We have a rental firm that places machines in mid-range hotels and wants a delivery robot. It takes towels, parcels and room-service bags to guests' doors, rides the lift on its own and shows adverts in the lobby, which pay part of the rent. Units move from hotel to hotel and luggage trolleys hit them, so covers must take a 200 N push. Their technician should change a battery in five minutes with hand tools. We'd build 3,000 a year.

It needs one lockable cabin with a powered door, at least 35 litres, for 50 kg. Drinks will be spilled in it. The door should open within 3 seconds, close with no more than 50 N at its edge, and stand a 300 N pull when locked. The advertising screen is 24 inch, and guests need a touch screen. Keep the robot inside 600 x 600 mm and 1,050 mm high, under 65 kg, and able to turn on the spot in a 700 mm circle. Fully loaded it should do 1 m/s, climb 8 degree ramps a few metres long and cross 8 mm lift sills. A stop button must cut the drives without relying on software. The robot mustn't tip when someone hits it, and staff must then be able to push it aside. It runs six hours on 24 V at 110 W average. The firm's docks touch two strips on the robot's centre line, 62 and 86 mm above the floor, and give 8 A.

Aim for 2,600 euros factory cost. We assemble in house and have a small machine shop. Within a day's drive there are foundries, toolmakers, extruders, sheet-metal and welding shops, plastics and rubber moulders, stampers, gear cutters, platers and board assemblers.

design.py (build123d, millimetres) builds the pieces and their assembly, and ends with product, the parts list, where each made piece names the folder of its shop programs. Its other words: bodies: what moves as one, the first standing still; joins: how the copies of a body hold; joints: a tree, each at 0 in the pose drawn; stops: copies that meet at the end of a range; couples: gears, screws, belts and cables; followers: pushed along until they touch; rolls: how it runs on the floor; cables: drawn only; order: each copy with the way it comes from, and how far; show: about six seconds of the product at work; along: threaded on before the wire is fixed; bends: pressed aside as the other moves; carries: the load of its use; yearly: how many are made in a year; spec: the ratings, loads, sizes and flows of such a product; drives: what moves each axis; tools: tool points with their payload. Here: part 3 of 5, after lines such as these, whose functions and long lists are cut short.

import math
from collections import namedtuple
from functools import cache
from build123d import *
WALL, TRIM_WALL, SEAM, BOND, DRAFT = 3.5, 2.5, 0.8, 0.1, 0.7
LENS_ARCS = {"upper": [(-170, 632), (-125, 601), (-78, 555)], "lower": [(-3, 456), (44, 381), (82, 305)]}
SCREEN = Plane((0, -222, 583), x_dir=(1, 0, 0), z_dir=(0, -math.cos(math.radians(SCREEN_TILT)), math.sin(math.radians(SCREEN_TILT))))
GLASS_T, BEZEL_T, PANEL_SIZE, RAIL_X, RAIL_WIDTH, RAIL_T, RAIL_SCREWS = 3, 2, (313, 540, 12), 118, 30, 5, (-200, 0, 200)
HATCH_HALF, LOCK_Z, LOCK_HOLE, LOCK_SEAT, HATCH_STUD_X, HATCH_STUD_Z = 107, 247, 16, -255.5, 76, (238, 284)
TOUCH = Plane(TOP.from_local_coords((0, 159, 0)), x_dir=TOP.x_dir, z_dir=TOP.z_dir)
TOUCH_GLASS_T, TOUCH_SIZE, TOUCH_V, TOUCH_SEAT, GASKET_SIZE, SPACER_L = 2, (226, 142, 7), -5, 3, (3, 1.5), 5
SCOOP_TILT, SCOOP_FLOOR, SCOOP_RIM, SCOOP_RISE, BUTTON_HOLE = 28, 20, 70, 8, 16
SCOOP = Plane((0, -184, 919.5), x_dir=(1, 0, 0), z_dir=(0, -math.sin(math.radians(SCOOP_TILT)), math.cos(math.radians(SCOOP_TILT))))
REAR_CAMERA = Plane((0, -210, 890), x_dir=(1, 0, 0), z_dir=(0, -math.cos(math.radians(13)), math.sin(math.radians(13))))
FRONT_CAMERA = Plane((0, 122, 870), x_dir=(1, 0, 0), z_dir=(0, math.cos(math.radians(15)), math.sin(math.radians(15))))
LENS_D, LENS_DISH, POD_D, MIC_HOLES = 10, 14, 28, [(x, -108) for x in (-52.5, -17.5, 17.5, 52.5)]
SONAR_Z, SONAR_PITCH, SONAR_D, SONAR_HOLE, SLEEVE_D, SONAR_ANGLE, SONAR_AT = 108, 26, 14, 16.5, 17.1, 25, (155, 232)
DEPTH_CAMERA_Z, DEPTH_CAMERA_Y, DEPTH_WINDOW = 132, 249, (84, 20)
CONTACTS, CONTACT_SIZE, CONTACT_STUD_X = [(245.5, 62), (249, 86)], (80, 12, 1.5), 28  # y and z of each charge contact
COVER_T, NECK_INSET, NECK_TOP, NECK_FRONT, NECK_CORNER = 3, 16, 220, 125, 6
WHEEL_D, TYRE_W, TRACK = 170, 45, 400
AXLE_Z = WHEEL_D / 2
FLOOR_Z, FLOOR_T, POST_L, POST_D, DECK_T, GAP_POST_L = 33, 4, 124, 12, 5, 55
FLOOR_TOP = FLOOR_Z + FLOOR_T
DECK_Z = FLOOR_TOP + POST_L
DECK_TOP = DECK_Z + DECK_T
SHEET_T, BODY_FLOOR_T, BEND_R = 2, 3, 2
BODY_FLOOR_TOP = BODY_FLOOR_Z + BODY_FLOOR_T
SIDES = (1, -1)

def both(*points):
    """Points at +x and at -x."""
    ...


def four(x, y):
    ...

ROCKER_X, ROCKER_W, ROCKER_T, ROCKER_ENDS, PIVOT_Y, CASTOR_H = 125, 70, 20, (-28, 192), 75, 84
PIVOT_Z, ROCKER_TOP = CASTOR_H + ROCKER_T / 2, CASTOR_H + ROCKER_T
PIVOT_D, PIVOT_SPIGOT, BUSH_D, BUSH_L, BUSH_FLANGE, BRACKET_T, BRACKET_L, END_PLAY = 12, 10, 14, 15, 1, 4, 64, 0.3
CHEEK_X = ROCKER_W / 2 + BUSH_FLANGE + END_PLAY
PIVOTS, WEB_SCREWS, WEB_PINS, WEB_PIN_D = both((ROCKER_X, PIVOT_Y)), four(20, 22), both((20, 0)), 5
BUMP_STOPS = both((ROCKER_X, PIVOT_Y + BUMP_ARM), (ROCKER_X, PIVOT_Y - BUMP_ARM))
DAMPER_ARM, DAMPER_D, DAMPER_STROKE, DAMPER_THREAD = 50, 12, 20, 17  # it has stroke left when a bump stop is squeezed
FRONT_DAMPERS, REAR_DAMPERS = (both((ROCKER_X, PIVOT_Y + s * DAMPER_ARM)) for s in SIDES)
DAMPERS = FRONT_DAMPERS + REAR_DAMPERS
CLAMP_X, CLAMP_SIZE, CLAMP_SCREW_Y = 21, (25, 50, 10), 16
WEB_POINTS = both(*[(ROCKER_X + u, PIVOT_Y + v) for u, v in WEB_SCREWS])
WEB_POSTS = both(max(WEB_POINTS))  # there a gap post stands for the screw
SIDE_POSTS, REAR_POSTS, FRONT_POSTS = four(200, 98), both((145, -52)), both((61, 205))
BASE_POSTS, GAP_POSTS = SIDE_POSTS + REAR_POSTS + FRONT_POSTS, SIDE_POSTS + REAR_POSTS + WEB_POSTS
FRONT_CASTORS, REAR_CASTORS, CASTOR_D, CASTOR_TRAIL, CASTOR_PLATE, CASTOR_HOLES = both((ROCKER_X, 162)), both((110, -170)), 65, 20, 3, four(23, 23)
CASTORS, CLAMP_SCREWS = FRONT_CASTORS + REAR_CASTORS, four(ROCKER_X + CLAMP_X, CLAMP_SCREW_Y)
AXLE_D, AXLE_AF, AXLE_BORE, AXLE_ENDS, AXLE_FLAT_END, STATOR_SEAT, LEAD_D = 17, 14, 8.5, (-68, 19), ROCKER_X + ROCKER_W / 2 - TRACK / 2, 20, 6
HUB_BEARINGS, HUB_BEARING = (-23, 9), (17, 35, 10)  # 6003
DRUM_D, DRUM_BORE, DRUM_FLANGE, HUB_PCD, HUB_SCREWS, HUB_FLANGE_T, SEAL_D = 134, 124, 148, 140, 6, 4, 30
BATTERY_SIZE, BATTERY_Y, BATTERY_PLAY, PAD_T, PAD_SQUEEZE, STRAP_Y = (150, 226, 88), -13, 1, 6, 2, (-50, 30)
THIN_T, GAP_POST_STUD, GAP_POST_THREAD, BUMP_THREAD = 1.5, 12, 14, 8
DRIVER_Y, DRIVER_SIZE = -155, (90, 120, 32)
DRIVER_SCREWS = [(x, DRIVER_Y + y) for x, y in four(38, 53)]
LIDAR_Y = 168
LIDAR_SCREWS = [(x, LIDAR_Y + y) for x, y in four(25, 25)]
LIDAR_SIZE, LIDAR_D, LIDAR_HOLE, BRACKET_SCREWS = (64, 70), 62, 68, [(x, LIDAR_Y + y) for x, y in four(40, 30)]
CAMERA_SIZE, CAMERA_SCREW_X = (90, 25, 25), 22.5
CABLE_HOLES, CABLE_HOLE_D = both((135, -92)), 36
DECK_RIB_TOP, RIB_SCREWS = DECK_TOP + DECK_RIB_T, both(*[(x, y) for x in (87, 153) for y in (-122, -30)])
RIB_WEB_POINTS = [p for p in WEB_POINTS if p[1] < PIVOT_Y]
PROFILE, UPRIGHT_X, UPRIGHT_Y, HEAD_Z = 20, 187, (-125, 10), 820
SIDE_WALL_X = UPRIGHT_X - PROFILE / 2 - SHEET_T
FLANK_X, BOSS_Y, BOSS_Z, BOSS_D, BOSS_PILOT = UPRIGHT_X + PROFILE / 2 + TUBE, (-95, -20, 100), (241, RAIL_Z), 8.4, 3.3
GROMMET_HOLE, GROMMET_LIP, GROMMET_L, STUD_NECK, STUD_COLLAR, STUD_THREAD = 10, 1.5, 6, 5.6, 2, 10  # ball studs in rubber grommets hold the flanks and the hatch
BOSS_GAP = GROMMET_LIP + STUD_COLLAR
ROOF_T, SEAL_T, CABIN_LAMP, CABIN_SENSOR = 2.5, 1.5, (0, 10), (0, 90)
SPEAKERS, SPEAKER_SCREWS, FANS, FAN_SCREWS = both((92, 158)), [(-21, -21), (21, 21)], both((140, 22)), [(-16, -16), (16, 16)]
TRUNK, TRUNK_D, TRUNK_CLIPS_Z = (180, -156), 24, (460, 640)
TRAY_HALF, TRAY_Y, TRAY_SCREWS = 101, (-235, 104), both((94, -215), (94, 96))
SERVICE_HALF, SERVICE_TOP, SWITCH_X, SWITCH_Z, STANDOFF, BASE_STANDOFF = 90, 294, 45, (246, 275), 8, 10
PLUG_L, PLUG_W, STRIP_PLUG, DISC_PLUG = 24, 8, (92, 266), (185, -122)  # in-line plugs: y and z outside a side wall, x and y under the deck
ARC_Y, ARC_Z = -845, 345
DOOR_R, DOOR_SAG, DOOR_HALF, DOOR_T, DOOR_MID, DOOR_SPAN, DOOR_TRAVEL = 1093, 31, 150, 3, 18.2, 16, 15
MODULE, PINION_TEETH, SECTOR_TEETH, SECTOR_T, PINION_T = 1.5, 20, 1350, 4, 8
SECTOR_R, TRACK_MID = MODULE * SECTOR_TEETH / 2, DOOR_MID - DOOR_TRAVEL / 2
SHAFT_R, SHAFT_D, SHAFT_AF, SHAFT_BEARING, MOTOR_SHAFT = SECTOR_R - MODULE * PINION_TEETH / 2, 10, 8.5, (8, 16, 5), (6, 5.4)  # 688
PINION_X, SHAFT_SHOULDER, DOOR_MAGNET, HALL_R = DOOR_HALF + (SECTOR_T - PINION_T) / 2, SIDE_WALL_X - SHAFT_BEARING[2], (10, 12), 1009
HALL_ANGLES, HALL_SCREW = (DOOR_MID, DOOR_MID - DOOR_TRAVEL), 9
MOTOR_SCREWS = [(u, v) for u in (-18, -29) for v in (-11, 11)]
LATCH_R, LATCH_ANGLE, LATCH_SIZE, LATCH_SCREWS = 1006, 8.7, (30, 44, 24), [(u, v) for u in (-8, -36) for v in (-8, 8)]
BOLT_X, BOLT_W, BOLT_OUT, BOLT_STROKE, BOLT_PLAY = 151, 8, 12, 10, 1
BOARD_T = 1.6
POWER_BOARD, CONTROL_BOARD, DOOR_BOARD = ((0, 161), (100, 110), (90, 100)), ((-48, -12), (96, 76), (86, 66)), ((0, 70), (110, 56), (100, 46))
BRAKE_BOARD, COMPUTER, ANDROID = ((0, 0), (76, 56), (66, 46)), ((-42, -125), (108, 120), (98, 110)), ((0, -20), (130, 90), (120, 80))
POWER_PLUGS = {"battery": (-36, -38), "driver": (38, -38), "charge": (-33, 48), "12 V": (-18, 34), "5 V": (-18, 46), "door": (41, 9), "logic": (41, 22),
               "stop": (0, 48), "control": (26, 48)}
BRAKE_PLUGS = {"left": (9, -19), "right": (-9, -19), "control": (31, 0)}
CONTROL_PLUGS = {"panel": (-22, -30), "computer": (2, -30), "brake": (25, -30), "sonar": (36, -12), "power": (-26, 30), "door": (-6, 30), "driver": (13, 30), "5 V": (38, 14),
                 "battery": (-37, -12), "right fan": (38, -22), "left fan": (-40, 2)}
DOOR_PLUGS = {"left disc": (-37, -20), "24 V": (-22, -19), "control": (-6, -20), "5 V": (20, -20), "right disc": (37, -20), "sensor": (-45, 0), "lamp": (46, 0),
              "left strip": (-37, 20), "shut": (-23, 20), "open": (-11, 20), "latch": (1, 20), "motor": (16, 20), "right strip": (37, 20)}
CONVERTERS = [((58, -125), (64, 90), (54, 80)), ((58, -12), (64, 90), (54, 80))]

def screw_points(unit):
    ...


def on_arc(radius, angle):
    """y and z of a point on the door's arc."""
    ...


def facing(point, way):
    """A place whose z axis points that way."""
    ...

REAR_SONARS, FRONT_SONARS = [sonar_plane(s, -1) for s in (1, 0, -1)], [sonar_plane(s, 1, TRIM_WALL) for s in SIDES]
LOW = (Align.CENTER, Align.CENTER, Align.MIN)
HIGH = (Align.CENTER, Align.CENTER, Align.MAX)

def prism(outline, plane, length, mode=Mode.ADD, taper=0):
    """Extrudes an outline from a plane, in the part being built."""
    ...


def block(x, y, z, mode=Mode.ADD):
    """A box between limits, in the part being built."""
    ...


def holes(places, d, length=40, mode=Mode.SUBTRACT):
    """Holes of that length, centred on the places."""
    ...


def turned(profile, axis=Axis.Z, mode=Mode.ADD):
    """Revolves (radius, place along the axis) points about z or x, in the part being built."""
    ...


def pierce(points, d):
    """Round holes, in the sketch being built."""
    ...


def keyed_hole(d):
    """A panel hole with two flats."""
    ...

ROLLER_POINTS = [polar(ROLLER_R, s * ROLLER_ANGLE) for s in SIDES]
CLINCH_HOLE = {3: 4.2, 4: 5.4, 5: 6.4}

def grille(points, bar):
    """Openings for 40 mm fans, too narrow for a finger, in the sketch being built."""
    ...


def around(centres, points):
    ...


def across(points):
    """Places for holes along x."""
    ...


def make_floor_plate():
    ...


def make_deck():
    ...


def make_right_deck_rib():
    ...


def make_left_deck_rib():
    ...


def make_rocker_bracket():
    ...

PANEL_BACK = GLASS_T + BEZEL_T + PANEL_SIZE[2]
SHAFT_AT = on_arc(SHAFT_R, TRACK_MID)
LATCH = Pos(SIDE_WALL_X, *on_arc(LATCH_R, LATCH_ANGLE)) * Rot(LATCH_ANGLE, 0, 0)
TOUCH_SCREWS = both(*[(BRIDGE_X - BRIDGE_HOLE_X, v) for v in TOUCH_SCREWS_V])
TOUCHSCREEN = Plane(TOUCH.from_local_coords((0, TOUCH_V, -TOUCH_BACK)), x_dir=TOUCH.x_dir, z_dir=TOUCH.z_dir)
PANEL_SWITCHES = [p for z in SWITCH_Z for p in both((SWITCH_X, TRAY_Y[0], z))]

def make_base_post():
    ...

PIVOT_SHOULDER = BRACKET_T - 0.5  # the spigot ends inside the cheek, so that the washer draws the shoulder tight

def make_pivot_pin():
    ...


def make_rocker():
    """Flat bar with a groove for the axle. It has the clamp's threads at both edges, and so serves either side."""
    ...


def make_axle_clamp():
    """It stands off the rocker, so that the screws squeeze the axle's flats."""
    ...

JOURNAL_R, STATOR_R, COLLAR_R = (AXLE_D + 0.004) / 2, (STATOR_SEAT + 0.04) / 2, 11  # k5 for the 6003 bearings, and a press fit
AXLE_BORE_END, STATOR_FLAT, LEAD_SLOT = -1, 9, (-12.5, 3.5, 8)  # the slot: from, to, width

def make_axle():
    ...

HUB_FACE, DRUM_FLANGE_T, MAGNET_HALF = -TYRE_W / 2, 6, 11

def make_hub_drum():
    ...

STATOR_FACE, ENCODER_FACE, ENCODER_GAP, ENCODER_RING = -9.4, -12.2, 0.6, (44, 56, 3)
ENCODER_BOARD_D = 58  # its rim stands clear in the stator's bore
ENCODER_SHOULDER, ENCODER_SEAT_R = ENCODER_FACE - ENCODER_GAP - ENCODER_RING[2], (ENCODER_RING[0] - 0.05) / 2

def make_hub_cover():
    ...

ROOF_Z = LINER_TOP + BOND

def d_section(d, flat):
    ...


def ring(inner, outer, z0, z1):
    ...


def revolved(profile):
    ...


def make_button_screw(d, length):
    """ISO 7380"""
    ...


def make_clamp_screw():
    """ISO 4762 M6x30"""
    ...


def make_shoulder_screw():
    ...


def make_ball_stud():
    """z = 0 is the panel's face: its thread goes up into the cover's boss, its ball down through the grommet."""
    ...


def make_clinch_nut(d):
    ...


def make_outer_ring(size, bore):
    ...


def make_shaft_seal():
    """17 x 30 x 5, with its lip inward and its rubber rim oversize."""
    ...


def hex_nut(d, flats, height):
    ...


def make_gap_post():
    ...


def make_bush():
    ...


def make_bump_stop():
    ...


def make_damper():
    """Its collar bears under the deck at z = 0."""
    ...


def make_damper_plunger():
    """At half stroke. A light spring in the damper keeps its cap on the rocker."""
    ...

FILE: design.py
def make_lidar_collar():
    """It sits in the base cover and grips the lidar just under its window."""
    r, bore, top = LIDAR_HOLE / 2, LIDAR_D / 2 - 0.5, COVER_T + 0.8
    return revolved([(bore + 1, -1.5), (r + 1, -1.5), (r + 1, 0), (r, 0), (r, COVER_T), (r + 2.5, COVER_T), (r + 2, top), (bore, top), (bore, 0)])


def make_grommet(d, t):
    r = d / 2
    return revolved([(r - 2, -1.5), (r + 1, -1.5), (r + 1, 0), (r, 0), (r, t), (r + 2.5, t), (r + 2.5, t + 1.5), (r - 2, t + 1.5)])


def make_tyre():
    r, w, step = WHEEL_D / 2, TYRE_W / 2, HUB_FACE + DRUM_FLANGE_T + 0.05
    with BuildPart() as tyre:
        with BuildSketch(Plane.XZ) as section:
            Polygon((DRUM_FLANGE / 2 + 0.5, -w), (r, -w), (r, w), (DRUM_D / 2 + 0.03, w), (DRUM_D / 2 + 0.03, step), (DRUM_FLANGE / 2 + 0.5, step), align=None)
            fillet(section.vertices().group_by(Axis.X)[-1], 6)
            with Locations((r, -8), (r, 8)):
                Rectangle(4, 2.5, mode=Mode.SUBTRACT)
        revolve()
    return tyre.part


def make_stator():
    """27 slots; it is pressed on the axle up to the collar."""
    with BuildPart() as stator:
        with BuildSketch():
            Circle(54.3)
            with PolarLocations(53, 27):
                Rectangle(8, 3, mode=Mode.SUBTRACT)
            Circle(30, mode=Mode.SUBTRACT)
        extrude(amount=MAGNET_HALF, both=True)
        turned([(34, -15), (48, -15), (48, 15), (34, 15)])
        turned([(STATOR_SEAT / 2, -6), (16, -6), (16, -2), (27, -2), (27, STATOR_FACE), (31, STATOR_FACE), (31, 2), (16, 2), (16, 8), (STATOR_SEAT / 2, 8)])
        block((-11, -STATOR_FLAT - 0.05), (-6, 6), (-6, 8))
        block((0, 27), (-LEAD_SLOT[2] / 2, LEAD_SLOT[2] / 2), (-7, LEAD_SLOT[1]), Mode.SUBTRACT)  # the lead's way from the axle's slot to the windings
    return stator.part


def make_encoder_board():
    bore, rim, back = COLLAR_R + 0.04, ENCODER_BOARD_D / 2, STATOR_FACE - 0.05
    return revolved([(bore, ENCODER_FACE), (rim, ENCODER_FACE), (rim, back), (bore + 0.5, back), (bore, back - 0.5)])


def make_encoder_ring():
    bore, rim, back, face = ENCODER_RING[0] / 2, ENCODER_RING[1] / 2, ENCODER_SHOULDER, ENCODER_FACE - ENCODER_GAP
    return revolved([(bore + 0.3, back), (rim, back), (rim, face), (bore, face), (bore, back + 0.3)])


def make_magnet_ring():
    """30 poles on a steel ring."""
    with BuildPart() as rotor:
        with BuildSketch():
            Circle(DRUM_BORE / 2 - 0.03)
            Circle(55, mode=Mode.SUBTRACT)
            with PolarLocations(55, 30):
                Rectangle(6, 1.2, mode=Mode.SUBTRACT)
        extrude(amount=MAGNET_HALF, both=True)
    return rotor.part


RACE_Z, KINGPIN, CASTOR_AXLE, CASTOR_W = CASTOR_H - 10, 10, 8, 24


def make_castor_plate():
    with BuildPart() as plate:
        with BuildSketch(Plane.XY.offset(CASTOR_H)):
            RectangleRounded(60, 60, 6)
            pierce(CASTOR_HOLES, 5.5)
        extrude(amount=-CASTOR_PLATE)
        turned([(0, CASTOR_H), (22, CASTOR_H), (22, RACE_Z), (KINGPIN / 2, RACE_Z), (KINGPIN / 2, RACE_Z - 4.2), (9, RACE_Z - 4.2), (9, RACE_Z - 7), (0, RACE_Z - 7)])
    return plate.part


def make_castor_fork():
    hub = (-CASTOR_TRAIL, CASTOR_D / 2)
    with BuildPart() as fork:
        turned([(KINGPIN / 2 + 0.05, RACE_Z - 0.1), (22, RACE_Z - 0.1), (22, RACE_Z - 4.1), (KINGPIN / 2 + 0.05, RACE_Z - 4.1)])
        for s in SIDES:
            with BuildSketch(Plane.YZ.offset(s * (CASTOR_W / 2 + 1.7))):
                Polygon((-16, RACE_Z - 2), (hub[0] - 9, hub[1]), (hub[0] + 8, hub[1] - 4), (15, RACE_Z - 2), align=None)
                with Locations(hub):
                    Circle(9.2)
            extrude(amount=1.5, both=True)
        holes(across([(0, *hub)]), CASTOR_AXLE, CASTOR_W + 10, Mode.ADD)
    return fork.part


def make_castor_wheel():
    r, w = CASTOR_D / 2, CASTOR_W / 2
    with BuildPart() as wheel:
        with BuildSketch() as section:
            Polygon(*[(s * x, y) for s in SIDES for x, y in [(w, CASTOR_AXLE / 2 + 0.05), (w, 9), (w - 4, 11), (w - 4, 21), (w, 23), (w, r)][::s]], align=None)
            fillet(section.vertices().group_by(Axis.Y)[-1], 6)
        revolve(axis=Axis.X)
    return wheel.part


def sockets(places, size=(10, 6, 5)):
    """Keyed sockets that stand on a unit, in the part being built."""
    with Locations(*places):
        Box(*size, align=LOW)


BATTERY_SOCKETS = {"power": (-54, -BATTERY_SIZE[1] / 2, 60), "signal": (54, -BATTERY_SIZE[1] / 2, 60)}


def make_battery():
    """Its handle and its sockets face the rear."""
    with BuildPart() as pack:
        Box(*BATTERY_SIZE, align=LOW)
        fillet(pack.edges(), 4)
        with BuildSketch(Plane.XY.offset(55)):
            with Locations((0, -BATTERY_SIZE[1] / 2)):
                RectangleRounded(88, 56, 10)
                RectangleRounded(76, 44, 4, mode=Mode.SUBTRACT)
        extrude(amount=10)
        sockets([facing(p, (0, -1, 0)) for p in BATTERY_SOCKETS.values()], (14, 14, 5))
    return pack.part


DRIVER_FACE = DRIVER_SIZE[1] / 2 - 14
DRIVER_SOCKETS = {"supply": (30, 12), "right brake": (9, 12), "left brake": (-9, 12), "bus": (-30, 12), "right": (24, 25), "logic": (0, 25), "left": (-24, 25)}  # x, and how far under the deck


def make_wheel_driver():
    """It hangs from z = 0, with its sockets toward the front."""
    w, l, h = DRIVER_SIZE
    with BuildPart() as driver:
        with BuildSketch():
            RectangleRounded(w, l, 3)
            pierce([(x, y - DRIVER_Y) for x, y in DRIVER_SCREWS], 4.5)
        extrude(amount=-3)
        Box(w - 6, 2 * DRIVER_FACE, h, align=HIGH)
        with Locations(*[(s * (w - 6) / 2, 0, -z) for s in SIDES for z in range(8, h, 5)]):  # fins
            Box(8, l, 2.5, mode=Mode.SUBTRACT)
        for x, z in DRIVER_SOCKETS.values():
            block((x - 7, x + 7), (DRIVER_FACE, DRIVER_FACE + 3), (-z - 4.5, -z + 4.5))
    return driver.part


LIDAR_SOCKET = (0, -35, 10)


def make_lidar():
    r = LIDAR_D / 2
    with BuildPart() as lidar:
        with BuildSketch():
            RectangleRounded(*LIDAR_SIZE, 6)
        extrude(amount=20)
        turned([(0, 20), (r, 20), (r, 31), (r - 1, 31), (r - 1, 45), (r, 45), (r, 48), (r - 2, 50), (0, 50)])
        holes([(x, y - LIDAR_Y, 0) for x, y in LIDAR_SCREWS], 4, 16)
        sockets([facing(LIDAR_SOCKET, (0, -1, 0))], (6, 10, 1))
    return lidar.part


def make_depth_camera():
    """It looks along +y from y = 0."""
    w, depth, h = CAMERA_SIZE
    with BuildPart() as camera:
        with BuildSketch(Plane.XZ):
            SlotOverall(w, h)
        extrude(amount=depth)
        holes([facing((x, 0, 0), (0, 1, 0)) for x in (-28, 0, 28)], 9, 2)
        holes([facing((x, -depth, 0), (0, 1, 0)) for x, in both((CAMERA_SCREW_X,))], 3, 12)
        sockets([facing((0, -12, -h / 2), (0, 0, -1))], (10, 6, 3))
    return camera.part


SONAR_BACK = 22


def make_sonar():
    """A sender and a receiver on one bus node."""
    with BuildPart() as sonar:
        block((-23, 23), (-11, 11), (-SONAR_BACK, -10))
        with Locations(*both((SONAR_PITCH / 2, 0))):
            Cylinder(SONAR_D / 2, 10, align=HIGH)
            Cylinder(SONAR_D / 2 - 1, 0.5, align=HIGH, mode=Mode.SUBTRACT)
        sockets([facing((s * 23, 0, -15), (s, 0, 0)) for s in SIDES], (6, 8, 2))
    return sonar.part


def make_camera():
    return revolved([(0, -0.6), (3, -0.6), (3, 0), (LENS_D / 2, 0), (LENS_D / 2, -4.5), (7, -4.5), (7, -15), (0, -15)])


BUTTON_BODY = [(BUTTON_HOLE / 2, 0), (BUTTON_HOLE / 2, -14), (7, -14), (7, -26), (0, -26)]


def make_button():
    """A 16 mm flush panel button; z = 0 is the panel's face."""
    return revolved([(0, 2), (6, 2), (6, 1), (6.5, 1), (6.5, 1.8), (8, 1.8), (9, 1), (9, 0), *BUTTON_BODY])


def make_latch_pull():
    """The knob of the latch's Bowden cable, in a 16 mm panel bush."""
    return revolved([(0, 12), (7, 12), (8, 11), (8, 9), (3, 8), (3, 1.5), (9, 1.5), (9, 0), *BUTTON_BODY])


RELEASE_D, RELEASE_L, RELEASE_BUSH = 28, 48, 5


def make_release_switch():
    """A cam switch that stands behind the panel, with its nut in front."""
    with BuildPart() as switch:
        turned([(0, RELEASE_BUSH), (BUTTON_HOLE / 2, RELEASE_BUSH), (BUTTON_HOLE / 2, -THIN_T), (RELEASE_D / 2, -THIN_T), (RELEASE_D / 2, -RELEASE_L), (0, -RELEASE_L)])
        with BuildSketch(Plane.XY.offset(RELEASE_BUSH)):
            SlotOverall(14, 5, rotation=90)
        extrude(amount=8)
    return switch.part


def make_inline_plug():
    """A latching plug and socket along y, in a self-adhesive holder."""
    with BuildPart() as plug:
        Box(PLUG_W, PLUG_L - 8, PLUG_W)
        Box(PLUG_W - 2, PLUG_L, PLUG_W - 2)
    return plug.part


def make_stop_button():
    """A low palm button that is turned to release it. It fills the scoop's floor up to the head's outline."""
    return revolved([(0, 5.5), (9, 5.3), (14, 4.8), (15, 4), (15, 2.8), (7, 2.8), (7, 0.6), (10, 0.6), (10, 0), *BUTTON_BODY])

LOCK_L, CAM_T = TRAY_Y[0] - LOCK_SEAT - 1, 2
CAM_FACE = TRAY_Y[0] + THIN_T + 0.1 - LOCK_SEAT


def make_lock_body():
    with BuildPart() as body:
        turned([(5.55, 0), (10, 0), (10, 1.2), (8.5, 2.4), (6.55, 2.4), (6.55, 0.5), (5.55, 0.5)])
        prism(keyed_hole(LOCK_HOLE), Plane.XY, -LOCK_L)
        holes([(0, 0, 0)], 11.1, 60)
    return body.part


def make_lock_plug():
    with BuildPart() as plug:
        turned([(0, 2.4), (6.5, 2.4), (6.5, 0.6), (5.5, 0.6), (5.5, -CAM_FACE), (0, -CAM_FACE)])
        block((-3.5, 3.5), (-3.5, 3.5), (-CAM_FACE - CAM_T + 0.2, -CAM_FACE))
        block((-0.8, 0.8), (-4, 4), (-5, 3), Mode.SUBTRACT)
        holes([(0, 0, -CAM_FACE)], 4, 18)
    return plug.part


def make_lock_cam():
    with BuildPart() as cam:
        with BuildSketch(Plane.XY.offset(-CAM_FACE)):
            with Locations((0, 9)):
                SlotOverall(30, 12, rotation=90)
            Rectangle(7.05, 7.05, mode=Mode.SUBTRACT)
        extrude(amount=-CAM_T)
    return cam.part


PANEL_SOCKET = (0, 256)


def make_display_panel():
    with BuildPart() as panel:
        Box(*PANEL_SIZE, align=HIGH)
        holes([(x, v, -PANEL_SIZE[2]) for x, v in both(*[(RAIL_X, v) for v in RAIL_SCREWS])], 4, 14)
        block((-80, 80), (120, 266), (-PANEL_SIZE[2] - 5, -PANEL_SIZE[2]))
    return panel.part


def make_touchscreen():
    with BuildPart() as screen:
        Box(*TOUCH_SIZE, align=LOW)
        holes([(*p, 0) for p in TOUCH_SCREWS], 3, 11)
        block((-50, 50), (-50, 10), (-6, 0))
    return screen.part


def flat_unit(w, l, t):
    with BuildPart() as unit:
        with BuildSketch():
            RectangleRounded(w, l, 2)
        extrude(amount=-t)
    return unit.part


def finned_unit(unit, height, plugs):
    """A cased unit on a base plate with four holes."""
    _, (w, l), (px, py) = unit
    with BuildPart() as case:
        with BuildSketch():
            RectangleRounded(w, l, 3)
            pierce(four(px / 2, py / 2), 3.4)
        extrude(amount=2)
        Box(w - 2, l - 22, height, align=LOW)
        with Locations(*[(x, 0, height) for x in range(8 - w // 2, w // 2 - 5, 6)]):
            Box(3, l - 56, 16, mode=Mode.SUBTRACT)
        sockets([(*p, height) for p in plugs], (11, 7, 4))
    return case.part


COMPUTER_H, CONVERTER_H, ANDROID_H = 42, 26, 14
COMPUTER_SOCKETS = {"supply": (42, -41), "trunk": (24, -41), "lidar": (-42, 41), "camera": (-26, 41), "control": (10, 41), "right speaker": (42, 41), "left speaker": (-10, 41)}
CONVERTER_SOCKETS = {"in": (20, 26), "out": (-20, -26), "second": (10, -26)}
ANDROID_SOCKETS = {"display": (-14, -27), "rear camera": (2, -27), "trunk": (52, -27), "supply": (36, -27), "microphone": (-30, -27), "left antenna": (-52, -27),
                   "middle antenna": (19, -27), "touch": (-20, 27), "front camera": (0, 27), "right antenna": (52, 27)}


def make_computer():
    return finned_unit(COMPUTER, COMPUTER_H, COMPUTER_SOCKETS.values())


def make_converter():
    return finned_unit(CONVERTERS[0], CONVERTER_H, CONVERTER_SOCKETS.values())


def make_android_unit():
    return finned_unit(ANDROID, ANDROID_H, ANDROID_SOCKETS.values())


def make_speaker():
    with BuildPart() as speaker:
        with BuildSketch():
            RectangleRounded(52, 52, 5)
            pierce(SPEAKER_SCREWS, 3.4)
            Circle(22, mode=Mode.SUBTRACT)
        extrude(amount=3)
        turned([(22, 1), (24, 1), (24, 4), (16, 14), (16, 24), (0, 24), (0, 9), (8, 11)])
    return speaker.part


def make_fan():
    with BuildPart() as fan:
        with BuildSketch():
            RectangleRounded(40, 40, 3)
            pierce(four(16, 16), 3.4)
            Circle(18.5, mode=Mode.SUBTRACT)
            Circle(9)
            with PolarLocations(14, 7):
                Rectangle(12, 2, rotation=20)
        extrude(amount=10)
    return fan.part


def make_fan_guard():
    with BuildPart() as guard:
        with BuildSketch():
            RectangleRounded(40, 40, 3)
            pierce(four(16, 16), 3.4)
            grille([(0, 0)], 1.5)
        extrude(amount=3)
    return guard.part


def make_trunk_clip():
    """It sticks on the rear face of an upright; the origin is in the trunk."""
    x, y = UPRIGHT_X - TRUNK[0], UPRIGHT_Y[0] - PROFILE / 2 - TRUNK[1]
    with BuildPart() as clip:
        turned([(9, -4), (10.5, -4), (10.5, 4), (9, 4)])
        block((-2, 2), (9.5, y), (-4, 4))
        block((x - PROFILE / 2, x + PROFILE / 2), (y - 2, y), (-10, 10))
    return clip.part


GEARBOX_W, MOTOR_END = 22, (13, -80, 0)


def make_door_motor():
    """Worm gearmotor with a hollow output along x, its face at x = 0. A slip clutch lies between its worm wheel and that output."""
    with BuildPart() as motor:
        block((0, GEARBOX_W), (-33, 13), (-16, 16))
        with Locations(facing((MOTOR_END[0], -33, 0), (0, -1, 0))):
            Cylinder(12.2, 38, align=LOW)
            Cylinder(11, -33 - MOTOR_END[1], align=LOW)
        holes(across([(0, *p) for p in MOTOR_SCREWS]), 3, 12)
        holes(across([(0, 0, 0)]), 10.1, 60)
        holes(across([(GEARBOX_W / 2, 0, 0)]), 22.4, 8.2)
    return motor.part


def make_door_motor_output():
    with BuildPart() as wheel:
        turned([(0, 0.5), (5, 0.5), (5, 7), (11, 7), (11, 15), (5, 15), (5, GEARBOX_W), (0, GEARBOX_W)], Axis.X)
        prism(d_section(MOTOR_SHAFT[0], MOTOR_SHAFT[1] + 0.03), Plane.YZ, GEARBOX_W, Mode.SUBTRACT)
    return wheel.part


BOLT_AXIS, BOLT_ROOT, ARMATURE = BOLT_X - SIDE_WALL_X, 14, (10, 12)


def make_latch():
    """Solenoid bolt in a steel case. It lies against the side wall at x = 0, and its bolt leaves along +y."""
    (depth, length, height), half, (d, core) = LATCH_SIZE, BOLT_W / 2 + 0.1, ARMATURE
    with BuildPart() as case:
        block((-depth, 0), (-length, 0), (-height / 2, height / 2))
        block((BOLT_AXIS - half, BOLT_AXIS + half), (-BOLT_ROOT - BOLT_STROKE, 0), (-half, half), Mode.SUBTRACT)
        with Locations(facing((BOLT_AXIS, -BOLT_ROOT, 0), (0, -1, 0))):
            Cylinder(d / 2 + 0.1, core + BOLT_STROKE, align=LOW, mode=Mode.SUBTRACT)
        holes(across([(0, *p) for p in LATCH_SCREWS]), 3, 12)
    return case.part


def make_latch_bolt():
    half, (d, core) = BOLT_W / 2, ARMATURE
    with BuildPart() as bolt:
        block((BOLT_AXIS - half, BOLT_AXIS + half), (-BOLT_ROOT, BOLT_OUT), (-half, half))
        chamfer(bolt.faces().sort_by(Axis.Y)[-1].edges(), 0.8)
        with Locations(facing((BOLT_AXIS, -BOLT_ROOT, 0), (0, -1, 0))):
            Cylinder(d / 2, core, align=LOW)
    return bolt.part


def make_end_switch():
    with BuildPart() as switch:
        block((0, 18), (-5, 5), (-14, 14))
        holes(across([(0, 0, s * HALL_SCREW) for s in SIDES]), 3, 14)
    return switch.part


# ==== Places
UP, DOWN, FORE, AFT = (0, 0, 1), (0, 0, -1), (0, 1, 0), (0, -1, 0)
HALF_TURNS = [Location(), Rot(0, 0, 180)]
HUBS = [Plane((s * TRACK / 2, 0, AXLE_Z), x_dir=UP, z_dir=(s, 0, 0)).location for s in SIDES]
DOOR = Pos(0, ARC_Y, ARC_Z) * Rot(DOOR_MID, 0, 0)
TRACKS = [Pos(s * SIDE_WALL_X, ARC_Y, ARC_Z) * Rot(TRACK_MID, 0, 0) * Rot(0, 90 - 90 * s, 0) for s in SIDES]
SHAFT = Pos(0, *SHAFT_AT) * Rot(TRACK_MID + 2.25, 0, 0)
ROLLERS = [DOOR * facing((s * (DOOR_HALF + SECTOR_T), *p), (s, 0, 0)) for s in SIDES for p in ROLLER_POINTS]
CONTACT_PLACES = [Plane((0, y, z), x_dir=(1, 0, 0), z_dir=FORE).location for y, z in CONTACTS]
STUDS = [place * Pos(s * CONTACT_STUD_X, 0) * Rot(180, 0, 0) for place in CONTACT_PLACES for s in SIDES]
*PANEL_BUTTONS, LATCH_PULL, RELEASE = [Plane(p, x_dir=(1, 0, 0), z_dir=AFT).location for p in PANEL_SWITCHES]
STRIP_PLUG_X, DISC_PLUG_Z = SIDE_WALL_X + SHEET_T + BOND + PLUG_W / 2, DECK_Z - BOND - PLUG_W / 2
UNDER_CAP, MIC_V, ANTENNAS = TOUCH.offset(-WALL - BOND), MIC_HOLES[0][1], [(95, -108), (0, -128), (-95, -108)]
CLAMP_Z, BRAKE_Z = AXLE_Z - AXLE_AF / 2 - CLAMP_SIZE[2], DECK_TOP - BASE_STANDOFF
BAY_Z, POWER_Z, ANDROID_Z = BODY_FLOOR_TOP + STANDOFF, FLOOR_Z + BASE_STANDOFF, HEAD_Z + STANDOFF
BOARD_SCREWS = screw_points(CONTROL_BOARD) + screw_points(DOOR_BOARD)
UNIT_SCREWS = [p for unit in (COMPUTER, *CONVERTERS) for p in screw_points(unit)]
FLIP = Rot(180, 0, 0)
PIVOT_AT, CHEEK_FACE, BRAKE = [(PIVOT_Y, PIVOT_Z)], ROCKER_X - CHEEK_X - BRACKET_T, Pos(*BRAKE_BOARD[0], BRAKE_Z) * Rot(0, 180, 0)


def upward(points, z):
    return [Pos(*p, z) for p in points]


def downward(points, z):
    return [Pos(*p, z) * FLIP for p in points]


def sideways(x, points, way=1):
    """Places at +x and then at -x, whose z axis points outward (1) or inward (-1)."""
    return [facing((s * x, *p), (s * way, 0, 0)) for s in SIDES for p in points]


def on(plane, points, turn=Location()):
    return [plane.location * Pos(*p) * turn for p in points]


def set_at(places, piece):
    return [place * piece for place in places]


# ==== Cables
def run(d, corners, body="frame", bend=4):
    """Points and directions along straight runs, with each corner rounded to bend diameters."""
    corners = [Vector(p) for p in corners]
    ways = [(b - a).normalized() for a, b in zip(corners, corners[1:])]
    points = [(corners[0], ways[0])]
    for corner, a, b in zip(corners[1:], ways, ways[1:]):
        back = max(bend * d * math.tan(math.radians(a.get_angle(b)) / 2), d)
        points += [(corner - a * back, a), (corner + b * back, b)]
    return [[body, p, way] for p, way in points + [(corners[-1], ways[-1])]]


# A coiled length of lead, which draws out with its cover and springs back. It winds right-handed along axis (left-handed for a radius under 0),
# from the corner before it, and the lead runs on straight for reach.
Coil = namedtuple("Coil", "radius axis turns reach")


def cable(d, *corners, finish="black rubber"):
    through, straight = [], []
    for corner in corners:
        if not isinstance(corner, Coil):
            straight.append(corner)
            continue
        through += run(d, straight)
        for _ in range(round(4 * corner.turns)):
            body, at, way = through[-1]
            inward = Vector(corner.axis).cross(way) * math.copysign(1, corner.radius)
            through.append([body, at + (way + inward) * abs(corner.radius) + Vector(corner.axis) * (d + 0.5) / 4, inward])
        _, at, way = through.pop()
        straight = [at, at + way * corner.reach]
    return {"d": d, "finish": finish, "through": through + run(d, straight)}


def level(z, *points):
    return [(*tuple(p)[:2], z) for p in points]


def arch(a, b, z, *via):
    """From a straight up or down to the level z, across, and on to b."""
    return [a, *level(z, a, *via, b), b]


def plugs(centre, z, places):
    return {name: (centre[0] + x, centre[1] + y, z) for name, (x, y) in places.items()}


def hole(side, u, v):
    """A place in the right (1) or left (-1) way through deck and body floor."""
    return side * CABLE_HOLES[0][0] + u, CABLE_HOLES[0][1] + v


def trunk(u, v):
    return TRUNK[0] + u, TRUNK[1] + v


def sonar_port(plane, side):
    """The corner before a sonar's socket, and the socket."""
    return [plane.from_local_coords((side * x, 0, -15)) for x in (35, 25)]


def stub(plane, start, length, u=0, v=0):
    """The back of a part in a panel, and the corner behind it."""
    return [plane.from_local_coords((u, v, -depth)) for depth in (start, start + length)]


def wheel_lead(side, hand):
    """It hangs in a loop behind the rocker, rises into the axle's groove, and runs through the bore and the stator's notch to the windings."""
    x, y, low, start, out = side * 110, -79, 60, DRIVER[hand], side * (TRACK / 2 + LEAD_SLOT[1] - LEAD_D / 2 - 0.2)
    fixed = [start, *level(start[2], (start[0], y), (x, y)), (x, y, 92)]
    moving = [(x, -50, low), (x, -30, low), (x, 0, AXLE_Z), (out, 0, AXLE_Z), (out, 0, AXLE_Z + 25)]
    return {"d": LEAD_D, "finish": "black rubber", "through": run(LEAD_D, fixed) + run(LEAD_D, moving, hand + " rocker", 3)}


def brake_lead(k, start, y, low, via, way, high):
    """Three phases from the wheel driver or the brake board, up through deck and body floor to the k-th stage of the release switch."""
    end = Plane(RELEASE).from_local_coords((0, RELEASE_D / 2, 6 + 8 * k - RELEASE_L))
    return cable(4, start, (start.X, y, start.Z), *level(low, via, way), *level(high, way, end), end)


def strip_leads(side, socket):
    """From the door board to the plug outside a side wall, and the strip's coiled tail."""
    x, (y, z), (rear, front) = side * STRIP_PLUG_X, STRIP_PLUG, (STRIP_PLUG[0] - PLUG_L / 2, STRIP_PLUG[0] + PLUG_L / 2)
    return [cable(2, socket, *level(305, socket, (side * 150, y - 28), (x, y - 28)), *level(z, (x, y - 28), (x, rear))),
            cable(2, *level(z, (x, front), (x, y + 28)), (side * 192, y + 28, z + 16), (side * 192, y + 28, STRIP_PORT[2] + 10), Coil(19 * side, (side, 0, 0), 2.5, 10),
                  (side * STRIP_PORT[0], *STRIP_PORT[1:]))]


def disc_leads(side, socket):
    """From the door board to the plug under the deck, and the disc's coiled tail."""
    (x, y), way = DISC_PLUG, hole(side, 8 * side, 6)
    return [cable(2, socket, *level(270, socket, (side * 115, 40), way), (*way, 148), (side * 162, -95, 148), *level(DISC_PLUG_Z, (side * 162, y), (side * (x - PLUG_L / 2), y))),
            cable(2, *level(DISC_PLUG_Z, (side * (x + PLUG_L / 2), y), (side * 210, y)), (side * 210, y, DISC_PORT[2] + 15), Coil(15 * side, (side, 0, 0), 2.25, 8),
                  *level(DISC_PORT[2], (side * 231, -86), (side * 231, DISC_PORT[1]), (side * DISC_PORT[0], DISC_PORT[1])))]


def lane(x, z):
    """Along the base, over the battery's strap and inside of a rocker's bracket."""
    return level(z, (x, 105), (x, -45))


POWER = plugs(POWER_BOARD[0], POWER_Z + BOARD_T, POWER_PLUGS)
DRIVER = {name: (x, DRIVER_Y + DRIVER_FACE + 3, DECK_Z - z) for name, (x, z) in DRIVER_SOCKETS.items()}
BRAKE_IO = {name: (BRAKE * Pos(*p, BOARD_T + 3)).position for name, p in BRAKE_PLUGS.items()}
CONTROL, DOOR_IO = plugs(CONTROL_BOARD[0], BAY_Z + BOARD_T, CONTROL_PLUGS), plugs(DOOR_BOARD[0], BAY_Z + BOARD_T, DOOR_PLUGS)
PC, HEAD = plugs(COMPUTER[0], BAY_Z + COMPUTER_H + 4, COMPUTER_SOCKETS), plugs(ANDROID[0], ANDROID_Z + ANDROID_H + 4, ANDROID_SOCKETS)
V12, V5 = (plugs(unit[0], BAY_Z + CONVERTER_H + 4, CONVERTER_SOCKETS) for unit in CONVERTERS)
PACK = {name: Vector(p) + (0, BATTERY_Y - 5, FLOOR_TOP) for name, p in BATTERY_SOCKETS.items()}
STRIP_PORT, DISC_PORT = (236.3, *LENS_ARCS["lower"][-1]), (241.5, -30, 115)
MOTOR_PORT = Vector(SIDE_WALL_X + SHEET_T, *SHAFT_AT) + Vector(MOTOR_END)
LATCH_PORT, BOWDEN_PORT = (stub(Plane(LATCH), LATCH_SIZE[2] / 2, 20, u, -12) for u in (-12, BOLT_AXIS))
BRAKE_WAYS = [(Vector(DRIVER["right brake"]), -99, 134, (20, -52), hole(1, 3, 11), 336), (BRAKE_IO["right"] - (0, 7, 0), -52, 136, (54, -98), hole(1, -5, -2), 346),
              (Vector(DRIVER["left brake"]), -75, 134, (-72, -88), hole(-1, -2, -13), 354), (BRAKE_IO["left"] - (0, 7, 0), -53, 155, (-88, -82), hole(-1, 6, -7), 344)]
RED = "red rubber"
POLES = [(3.6, RED), (-3.6, "black rubber")]  # the two 4 mm2 cores on an XT60 plug
CABLES = [
    # Supply
    *[cable(4.5, port, (port.X, -156, port.Z), *level(146, (port.X, -156), (port.X, 70), pad), pad, finish=colour) for u, colour in POLES
      for port, pad in [(PACK["power"] - (u, 0, 0), Vector(POWER["battery"]) + (0, u, 0))]],
    cable(3, PACK["signal"], (PACK["signal"].X, -152, PACK["signal"].Z), *level(140, (PACK["signal"].X, -152), (75, -115), hole(1, -7, -7)),
          *level(274, hole(1, -7, -7), (100, -66), (-84, -66), CONTROL["battery"]), CONTROL["battery"]),
    *[cable(3, *level(z, (CONTACT_STUD_X, y - 10.5), (x, y - 10.5)), Coil(radius, AFT, 4, reach), *level(z, port), port, finish=colour)
      for (y, z), (x, radius, reach, u, colour) in zip(CONTACTS, [(18, -13, 39, -2.5, "black rubber"), (-11, 13, 6, 2.5, RED)])
      for port in [Vector(POWER["charge"]) + (u, 0, 0)]],
    *[cable(4.5, pad, *level(port.Z, pad, (50 + u, 70), (50 + u, -45), (port.X, -80)), port, finish=colour) for u, colour in POLES
      for pad, port in [(Vector(POWER["driver"]) + (0, u, 0), Vector(DRIVER["supply"]) + (u, 0, 0))]],
    cable(3, POWER["logic"], *level(118, POWER["logic"], (24, 140)), *level(DRIVER["logic"][2], (24, 100), (24, -30), (0, -70)), DRIVER["logic"], finish=RED),
    cable(4, POWER["12 V"], *level(138, POWER["12 V"], (62, 150)), *lane(62, 138), *level(146, hole(1, -8, 1)), *level(296, hole(1, -8, 1), V12["in"]), V12["in"], finish=RED),
    cable(4, POWER["5 V"], *level(144, POWER["5 V"], (68, 160)), *lane(68, 144), *level(144, hole(1, -2, 8)), *level(290, hole(1, -2, 8), V5["in"]), V5["in"], finish=RED),
    cable(3, POWER["door"], *level(126, POWER["door"], (-64, 150)), *lane(-64, 153), *level(153, hole(-1, -7, -6)), *level(328, hole(-1, -7, -6), DOOR_IO["24 V"]), DOOR_IO["24 V"], finish=RED),
    cable(4, *arch(V12["out"], PC["supply"], 300)),
    cable(3, *arch(V5["out"], CONTROL["5 V"], 280)),
    cable(3, *arch(V5["second"], DOOR_IO["5 V"], 282)),
    cable(4, V12["second"], *level(290, V12["second"], trunk(2, -5)), *level(872, trunk(2, -5), (36, -125), HEAD["supply"]), HEAD["supply"]),
    # Drives and the stop circuit
    wheel_lead(1, "right"), wheel_lead(-1, "left"),
    *[brake_lead(k, *way) for k, way in enumerate(BRAKE_WAYS)],
    cable(2, *stub(Plane(PANEL_BUTTONS[1]), 26, 16, -4), Plane(RELEASE).from_local_coords((-4, 0.6 - RELEASE_D / 2, -42))),  # the service switch's line through the seventh pole
    cable(3, DRIVER["bus"], (DRIVER["bus"][0], -90, DRIVER["bus"][2]), *level(153, (-70, -90), hole(-1, 0, -10)), *level(318, hole(-1, 0, -10), (-110, 0), CONTROL["driver"]), CONTROL["driver"]),
    cable(3, BRAKE_IO["control"] - (5, 0, 0), *level(BRAKE_IO["control"].Z, (-50, 0)), *level(153, (-58, -60), hole(-1, 1, -2)), *level(284, hole(-1, 1, -2), (-110, -58), CONTROL["brake"]), CONTROL["brake"]),
    cable(4.5, POWER["control"], *level(112, POWER["control"], (-70, 165)), *lane(-70, 152), *level(152, hole(-1, -6, 2)), *level(290, hole(-1, -6, 2), CONTROL["power"]), CONTROL["power"]),
    cable(4, POWER["stop"], *level(151, POWER["stop"], (75, 175)), *lane(75, 151), *level(151, hole(1, 3, -2)), *level(340, hole(1, 3, -2), trunk(-2, 0)),
          *level(882, trunk(-2, 0), (60, -160)), *stub(SCOOP, 26, 16)[::-1], finish=RED),
    cable(4, MOTOR_PORT, (MOTOR_PORT.X, 38, MOTOR_PORT.Z), *level(320, (MOTOR_PORT.X, 38), (140, 50), DOOR_IO["motor"]), DOOR_IO["motor"]),
    *[cable(2, (x, *on_arc(HALL_R - 5, a)), (x, *on_arc(HALL_R - 18, a)), *via, *level(z, (x, y), DOOR_IO[name]), DOOR_IO[name]) for a, name, x, y, z, via in [
        (HALL_ANGLES[0], "shut", -168, 134, 322, [(-168, 100, 480), (-168, 134, 430)]), (HALL_ANGLES[1], "open", -162, 144, 330, [])]],
    cable(2, *LATCH_PORT, *level(312, LATCH_PORT[1], DOOR_IO["latch"]), DOOR_IO["latch"]),
    {"d": 4, "finish": "grey rubber", "through": run(4, [*BOWDEN_PORT, *level(360, BOWDEN_PORT[1], (SWITCH_X, -60), (SWITCH_X, TRAY_Y[0] + 60)),
                                                        *stub(Plane(LATCH_PULL), 26, 34)[::-1]], bend=8)},  # Bowden cable
    # Data and buttons
    cable(3, *arch(PC["control"], CONTROL["computer"], 294)),
    cable(3, *arch(CONTROL["door"], DOOR_IO["control"], 262)),
    cable(4, PC["trunk"], *level(322, PC["trunk"], trunk(3, 5)), *level(866, trunk(3, 5), (58, -118), HEAD["trunk"]), HEAD["trunk"], finish="blue rubber"),
    *[cable(2, *stub(Plane(place), 26, 16), *level(SWITCH_Z[0], riser), *level(z, riser, port), port) for place, s, z in zip(PANEL_BUTTONS, SIDES, (332, 306))
      for riser, port in [((s * 20, TRAY_Y[0] + 42), Vector(CONTROL["panel"]) + (s * 2.5, 0, 0))]],
    # Sensors of the base
    cable(3, CONTROL["sonar"], *level(304, CONTROL["sonar"], (60, -55), hole(1, 9, -3)), *level(SONAR_Z, hole(1, 9, -3), (170, -125), (170, -160)), Coil(-18, (1, 0, 0), 3, 20),
          *sonar_port(REAR_SONARS[0], 1)),
    *[cable(3, *sonar_port(a, -1)[::-1], *sonar_port(b, 1)) for a, b in zip(REAR_SONARS, REAR_SONARS[1:])],
    cable(3, *sonar_port(REAR_SONARS[2], -1)[::-1], *level(SONAR_Z, (-180, -180), (-180, -160)), Coil(18, (1, 0, 0), 3, 34), (-135, -85, 135), *lane(-76, 138)[::-1],
          *level(138, (-100, 168), (-180, 168)), Coil(-14, FORE, 4.25, 16), *sonar_port(FRONT_SONARS[1], 1)),
    cable(3, *sonar_port(FRONT_SONARS[1], -1)[::-1], *level(SONAR_Z, *both((70, 243))[::-1]), *sonar_port(FRONT_SONARS[0], 1)),
    cable(4, (0, DEPTH_CAMERA_Y - 12, DEPTH_CAMERA_Z - 15.5), *level(100, (0, DEPTH_CAMERA_Y - 12), (-45, 205), (-62, 185)), (-77, 160, 125), *lane(-77, 147), *level(147, hole(-1, 2, 9)),
          *level(312, hole(-1, 2, 9), (-95, -112), PC["camera"]), PC["camera"]),
    cable(3, (0, LIDAR_Y + LIDAR_SOCKET[1] - 1, DECK_Z + LIDAR_SOCKET[2]), (0, 100, DECK_Z + LIDAR_SOCKET[2]), *level(204, (-40, 40), hole(-1, 9, 4)),
          *level(296, hole(-1, 9, 4), PC["lidar"]), PC["lidar"]),
    # Lights, fans and speakers
    *[line for s, hand, (x, y), (u, v) in zip(SIDES, ("right", "left"), FANS, SPEAKERS) for line in (
        *strip_leads(s, DOOR_IO[hand + " strip"]), *disc_leads(s, DOOR_IO[hand + " disc"]),
        cable(1.5, *arch(CONTROL[hand + " fan"], (x - s * 32, y, BODY_FLOOR_TOP + 5), 268), (x - s * 20, y, BODY_FLOOR_TOP + 5)),
        cable(2, *arch(PC[hand + " speaker"], (u, v, BODY_FLOOR_TOP + 24), 348)))],
    # Cabin
    *[cable(2, DOOR_IO[name], *level(z, DOOR_IO[name], trunk(*way)), *level(ROOF_Z + 8.5, trunk(*way), *via, at), (*at, ROOF_Z - BOND))
      for name, z, way, via, at in (("lamp", 344, (-3, -5), [(140, -150), (60, -130)], CABIN_LAMP), ("sensor", 352, (-3, 5), [(150, -60)], CABIN_SENSOR))],
    # Head
    cable(4, *stub(SCREEN, PANEL_BACK + 5, 30, *PANEL_SOCKET), *level(866, (-14, -105), HEAD["display"]), HEAD["display"]),
    cable(2, *stub(TOUCHSCREEN, 6, 18, -20), stub(TOUCHSCREEN, 6, 18, -45)[1], Coil(14, DOWN, 2.5, 25), HEAD["touch"]),
    cable(2, *stub(REAR_CAMERA, 15, 10), *level(874, (-12, -165), HEAD["rear camera"]), HEAD["rear camera"]),
    cable(2, *stub(FRONT_CAMERA, 15, 15), *level(862, HEAD["front camera"]), HEAD["front camera"]),
    cable(2, *stub(UNDER_CAP, 3, 35, -30, MIC_V), *level(880, HEAD["microphone"]), HEAD["microphone"]),
    *[cable(1.5, *stub(UNDER_CAP, 1, 30, *p), *level(882, HEAD[name + " antenna"]), HEAD[name + " antenna"]) for p, name in zip(ANTENNAS, ("right", "middle", "left"))]]


# ==== Lists for the product
def made(folder, material, finish):
    return {"folder": folder, "material": material, "finish": finish}


def bought(name, grams, finish="black plastic", **more):
    return {"bought": name, "grams": grams, "finish": finish, **more}


def tapped(d, points, way, depth, male=False, pitch=None):
    pitch = pitch or {3: 0.5, 4: 0.7, 6: 1}[d]
    return [{"male": male, "d": d, "pitch": pitch, "from": list(p), "to": [a + depth * b for a, b in zip(p, way)]} for p in points]


def copies(name, last, first=1):
    return [f"{name}-{k}" for k in range(first, last + 1)]


def share(name, count, k):
    """The k-th lot (from 0) of count copies."""
    return copies(name, count * (k + 1), count * k + 1)


def joined(names, other, how):
    return [[name, other, how] for name in names]


def put(names, way=None, travel=30):
    names = [names] if isinstance(names, str) else names
    return {"put": names, "from": list(way), "travel": travel} if way else {"put": names}


def group(name, steps, way, travel):
    return [{"group": name, "steps": steps}, put("@" + name, way, travel)]


def hinge(name, carrier, at, axis, **more):
    return {"name": name, "type": "hinge", "on": carrier, "moves": name, "at": list(at), "axis": list(axis), **more}


def slide(name, at, axis, **more):
    return {**hinge(name, "frame", at, axis, **more), "type": "slide"}


HANDS = [(0, "right", (1, 0, 0), (-1, 0, 0)), (1, "left", (-1, 0, 0), (1, 0, 0))]  # number, name, outward, inward
WHITE, BLACK, SKIRT_GREY, PANEL_GREY, RING_RED, LIGHT_BLUE = "#f4f2ee plastic", "#101012 plastic", "#26272a plastic", "#4a4c50 plastic", "#d8402a plastic", "#2f7dff plastic"
STEEL_SHEET, ALLOY, POWDER = "steel DC01", "aluminium 6061-T6", "black paint"
# Every machine screw and nut has a thread-locking patch or paste
STANDARD = {
    "ISO7380 M3x6": ["Power board screw", "Brake board screw", "Camera screw", "Speaker screw", "Motor screw", "End switch screw", "Latch screw", "Tray screw", "Unit screw", "Board screw", "Android screw"],
    "ISO7380 M3x16": ["Fan screw"], "ISO7380 M4x6": ["Strap screw"],
    "ISO7380 M4x8": ["Driver screw", "Lidar screw", "Bracket screw", "Wheel cover screw", "Skirt screw", "Cover screw", "Track screw", "Surround screw", "Lug screw", "Cam screw", "Bridge screw"],
    "ISO7380 M4x10": ["Hub screw", "Panel screw", "Tab screw"], "ISO7380 M4x12": ["Roller screw", "Liner screw"], "ISO10642 M4x16": ["Cap screw"],
    "ISO7380 M5x8": ["Shelf screw"], "ISO7380 M5x12": ["Rib screw"], "ISO7380 M5x16": ["Castor screw", "Upright screw"], "ISO7380 M5x20": ["Pedestal screw"],
    "ISO7380 M5x25": ["Wall screw"], "ISO7380 M5x30": ["Rail screw"],
    "ISO7380 M6x12": ["Bump stop screw", "Web screw", "Floor screw"], "ISO7380 M6x16": ["Post screw", "Deck screw", "Pivot screw", "Rib front screw"], "ISO4762 M6x30": ["Clamp screw"],
    "CLINCH M4": ["Floor nut", "Liner nut", "Track nut", "Head nut", "Bridge nut"], "CLINCH M5": ["Shelf nut", "Wall nut", "Rib nut"],
    "STANDOFF M3x8": ["Tray standoff", "Head standoff"], "STANDOFF M3x10": ["Base standoff", "Deck standoff"], "STANDOFF M4x14": ["Brow standoff"], "STUD M3x12": ["Contact stud"],
    "ISO4032 M3": ["Contact nut"], "ISO4035 M12x1": ["Damper nut"], "ISO7089 M4": ["Cam washer"], "MAGNET 10x12": ["Door magnet"],
    "BEARING 6003": ["Hub bearing inner ring", "Hub bearing outer ring"], "BEARING 688": ["Shaft bearing inner ring", "Shaft bearing outer ring"]}
CASTOR, CAM_LOCK = "swivel castor, 65 mm polyurethane wheel, 50 kg", "cam lock 16 mm, quarter turn, with detent"
GEARMOTOR = "DC gear motor 24 V 15 W, 75 rpm, 0.8 N m at 0.9 A, self-locking worm, with 1.2 N m slip clutch and Hall sensors"
DAMPER = f"hydraulic plunger damper M12x1, {DAMPER_STROKE} stroke, 8 N s/mm up to its 400 N relief, with return spring"
SOLENOID_BOLT = "solenoid bolt 24 V 8 W, 10 stroke, sprung out and locked without power, with a hand release for a Bowden cable"
INLINE_PLUG = bought("latching in-line plug and socket, 3 pins, 3 A, in a self-adhesive holder", 2, material="PA6")
SHOULDER_SCREW = bought("shoulder screw M4x5, shoulder 6x3.1", 2, "zinc steel", material="steel", threads=tapped(4, [(0, 0, 0)], DOWN, 5, True))
BALL_STUD = bought("ball stud 7 mm with a 4.2x10 tapping thread", 3, "zinc steel", material="steel", threads=tapped(4.2, [(0, 0, BOSS_GAP)], UP, STUD_THREAD, True, -1.4))
PANEL_NUT = bought("panel nut M16x1", 3, "nickel", material="brass", threads=tapped(16, [(0, 0, 0)], UP, 3, pitch=1))
BUTTON_THREAD = tapped(16, [(0, 0, 0)], DOWN, 14, True, 1)


def hub_motor(k, hand, outward, inward):
    one = lambda name: f"{name}-{k + 1}"
    bearing = lambda n: [f"Hub bearing {ring} ring-{2 * k + n}" for ring in ("inner", "outer")]
    drum = [put(one("Hub drum")), put(one("Magnet ring"), inward, 50), put(one("Tyre"), outward, 60)]
    cover = [put(one("Hub cover")), put(one("Shaft seal"), inward, 15), put(one("Encoder ring"), outward, 15)]
    return [put(one("Axle")), put(one("Lead seal"), inward, 15), put(one("Stator"), outward, 50), put(one("Encoder board"), inward, 80), put(bearing(1), inward, 70), put(bearing(2), outward),
            *group(hand + " drum", drum, outward, 60), *group(hand + " hub cover", cover, inward, 80), put(share("Hub screw", HUB_SCREWS, k), inward, 15)]


def castor(k):
    return [put([f"Castor {part}-{k + 1}" for part in ("plate", "fork", "wheel")], DOWN), put(share("Castor screw", 4, k), DOWN)]


def rocker_module(k, hand, outward, inward):
    """It is built on the bench, with no spring to hold down. The hub motor goes in last, from below, and comes out that way."""
    one = lambda name: f"{name}-{k + 1}"
    rocker = [put(one("Rocker")), put(one("Bush"), outward), put(f"Bush-{k + 3}", inward), *castor(k)]
    return [put(one("Rocker bracket")), *group(hand + " rocker", rocker, DOWN, 40), put(one("Pivot pin"), outward, 90), put(one("Pivot washer"), inward), put(one("Pivot screw"), inward),
            *group(hand + " hub motor", hub_motor(k, hand, outward, inward), DOWN, 120), put(one("Axle clamp"), DOWN), put(share("Clamp screw", 2, k), DOWN, 40)]


def sonar_set(k, plane):
    return group(f"sonar {k + 1}", [put(f"Sonar-{k + 1}"), put(share("Sonar sleeve", 2, k), plane.z_dir, 15)], -plane.z_dir, 30)


def side_wall(k, outward, inward):
    track = [put(f"Track-{k + 1}"), put([f"Shaft bearing {ring} ring-{k + 1}" for ring in ("inner", "outer")], inward), put(share("Buffer", 2, k), inward)]
    steps = [put(f"Side wall-{k + 1}"), put(share("Wall nut", 6, k), inward, 10), put(share("Track nut", 4, k), outward, 10),
             *group(f"track {k + 1}", track, inward, 30), put(share("Track screw", 4, k), inward), put(f"Strip plug-{k + 1}", outward)]
    units, screws = (copies("End switch", 2), "End switch screw") if k else (["Latch-1", "Latch bolt-1"], "Latch screw")
    return steps + [put(units, inward), put(copies(screws, 4), outward)]


def flank(k, hand, outward, inward):
    """The band is bonded behind both shells, on their tabs, and makes one panel of them."""
    part = lambda name: f"{hand.capitalize()} {name}-1"
    return [put(part("band")), put(part("light strip"), inward, 60), put([part("upper lens"), part("lower lens")], outward, 60),
            put(part("upper shell"), outward, 250), put(part("lower shell"), outward, 200), put(share("Flank stud", 3, k) + share("Flank stud", 3, k + 2), inward)]


if __name__ == "__main__":
    screw, nut = make_button_screw, make_clinch_nut
    standoff, panel_nut, converter = ring(3, CLINCH_HOLE[3], 0, STANDOFF), hex_nut(BUTTON_HOLE, 19, 3), make_converter()
    hub_bearings = [hub * Pos(0, 0, a) for hub in HUBS for a in HUB_BEARINGS]
    shoulder_screw, ball_stud, flank_studs = make_shoulder_screw(), make_ball_stud(), [sideways(FLANK_X, [(y, z) for y in BOSS_Y]) for z in BOSS_Z]
    shaft_bearings, sonars = sideways(SHAFT_SHOULDER, [SHAFT_AT]), [plane.location for plane in FRONT_SONARS + REAR_SONARS]
    assembly = Compound(children=[
        # Base
        Location() * make_floor_plate(),  # Floor plate-1
        *set_at(upward(BASE_POSTS, FLOOR_TOP), make_base_post()),  # Base post
        *set_at(downward(BASE_POSTS, FLOOR_Z), screw(6, 16)),  # Post screw
        Location() * make_deck(),  # Deck-1
        *set_at(upward(FRONT_POSTS, DECK_TOP), screw(6, 16)),  # Deck screw

        *set_at(upward(GAP_POSTS, DECK_TOP), make_gap_post()),  # Gap post
        *set_at(upward(CABLE_HOLES, DECK_Z), make_grommet(CABLE_HOLE_D, DECK_T)),  # Deck grommet
        Location() * make_right_deck_rib(),  # Right deck rib-1
        Location() * make_left_deck_rib(),  # Left deck rib-1
        *set_at(downward(RIB_SCREWS, DECK_Z), nut(5)),  # Rib nut
        *set_at(upward(RIB_SCREWS, DECK_RIB_TOP), screw(5, 12)),  # Rib screw
        # Rockers
        *set_at([Pos(*p, PIVOT_Z) * turn for p, turn in zip(PIVOTS, HALF_TURNS)], make_rocker_bracket()),  # Rocker bracket
        *set_at(upward(around(PIVOTS, WEB_PINS), DECK_TOP), ring(3, WEB_PIN_D + 0.08, -10, 0)),  # Web pin
        *set_at(upward([p for p in WEB_POINTS if p not in WEB_POSTS + RIB_WEB_POINTS], DECK_TOP), screw(6, 12)),  # Web screw
        *set_at(upward(RIB_WEB_POINTS, DECK_RIB_TOP), screw(6, 16)),  # Rib front screw
        *set_at(upward(both((ROCKER_X, 0)), 0), make_rocker()),  # Rocker
        *set_at(sideways(ROCKER_X + ROCKER_W / 2, PIVOT_AT) + sideways(ROCKER_X - ROCKER_W / 2, PIVOT_AT, -1), make_bush()),  # Bush
        *set_at(sideways(ROCKER_X - CHEEK_X - PIVOT_SHOULDER, PIVOT_AT), make_pivot_pin()),  # Pivot pin
        *set_at(sideways(CHEEK_FACE, PIVOT_AT, -1), ring(6.4, 18, 0, 1.6)),  # Pivot washer
        *set_at(sideways(CHEEK_FACE - 1.6, PIVOT_AT, -1), screw(6, 16)),  # Pivot screw
        *set_at(upward(both((ROCKER_X + CLAMP_X, 0)), CLAMP_Z), make_axle_clamp()),  # Axle clamp
        *set_at(downward(CLAMP_SCREWS, CLAMP_Z), make_clamp_screw()),  # Clamp screw
        *set_at(upward(BUMP_STOPS, DECK_Z), make_bump_stop()),  # Bump stop
        *set_at(upward(BUMP_STOPS, DECK_TOP), screw(6, 12)),  # Bump stop screw
        *set_at(upward(DAMPERS, DECK_Z), make_damper()),  # Damper
        *set_at(upward(DAMPERS, DECK_Z), make_damper_plunger()),  # Damper plunger
        *set_at(upward(FRONT_DAMPERS, DECK_TOP) + upward(REAR_DAMPERS, DECK_RIB_TOP), hex_nut(DAMPER_D, 18, 6)),  # Damper nut
        # Hub motors
        *set_at(HUBS, make_axle()),  # Axle
        *set_at(HUBS, ring(LEAD_D, AXLE_BORE + 0.5, AXLE_ENDS[0], AXLE_ENDS[0] + 10)),  # Lead seal
        *set_at(HUBS, make_stator()),  # Stator
        *set_at(HUBS, make_encoder_board()),  # Encoder board
        *set_at(hub_bearings, ring(AXLE_D, 22.8, 0, HUB_BEARING[2])),  # Hub bearing inner ring
        *set_at(hub_bearings, make_outer_ring(HUB_BEARING, 23.2)),  # Hub bearing outer ring
        *set_at(HUBS, make_hub_drum()),  # Hub drum
        *set_at(HUBS, make_magnet_ring()),  # Magnet ring
        *set_at(HUBS, make_tyre()),  # Tyre
        *set_at(HUBS, make_hub_cover()),  # Hub cover
        *set_at(HUBS, make_encoder_ring()),  # Encoder ring
        *set_at([hub * Pos(0, 0, HUB_BEARINGS[0] - 5.5) for hub in HUBS], make_shaft_seal()),  # Shaft seal
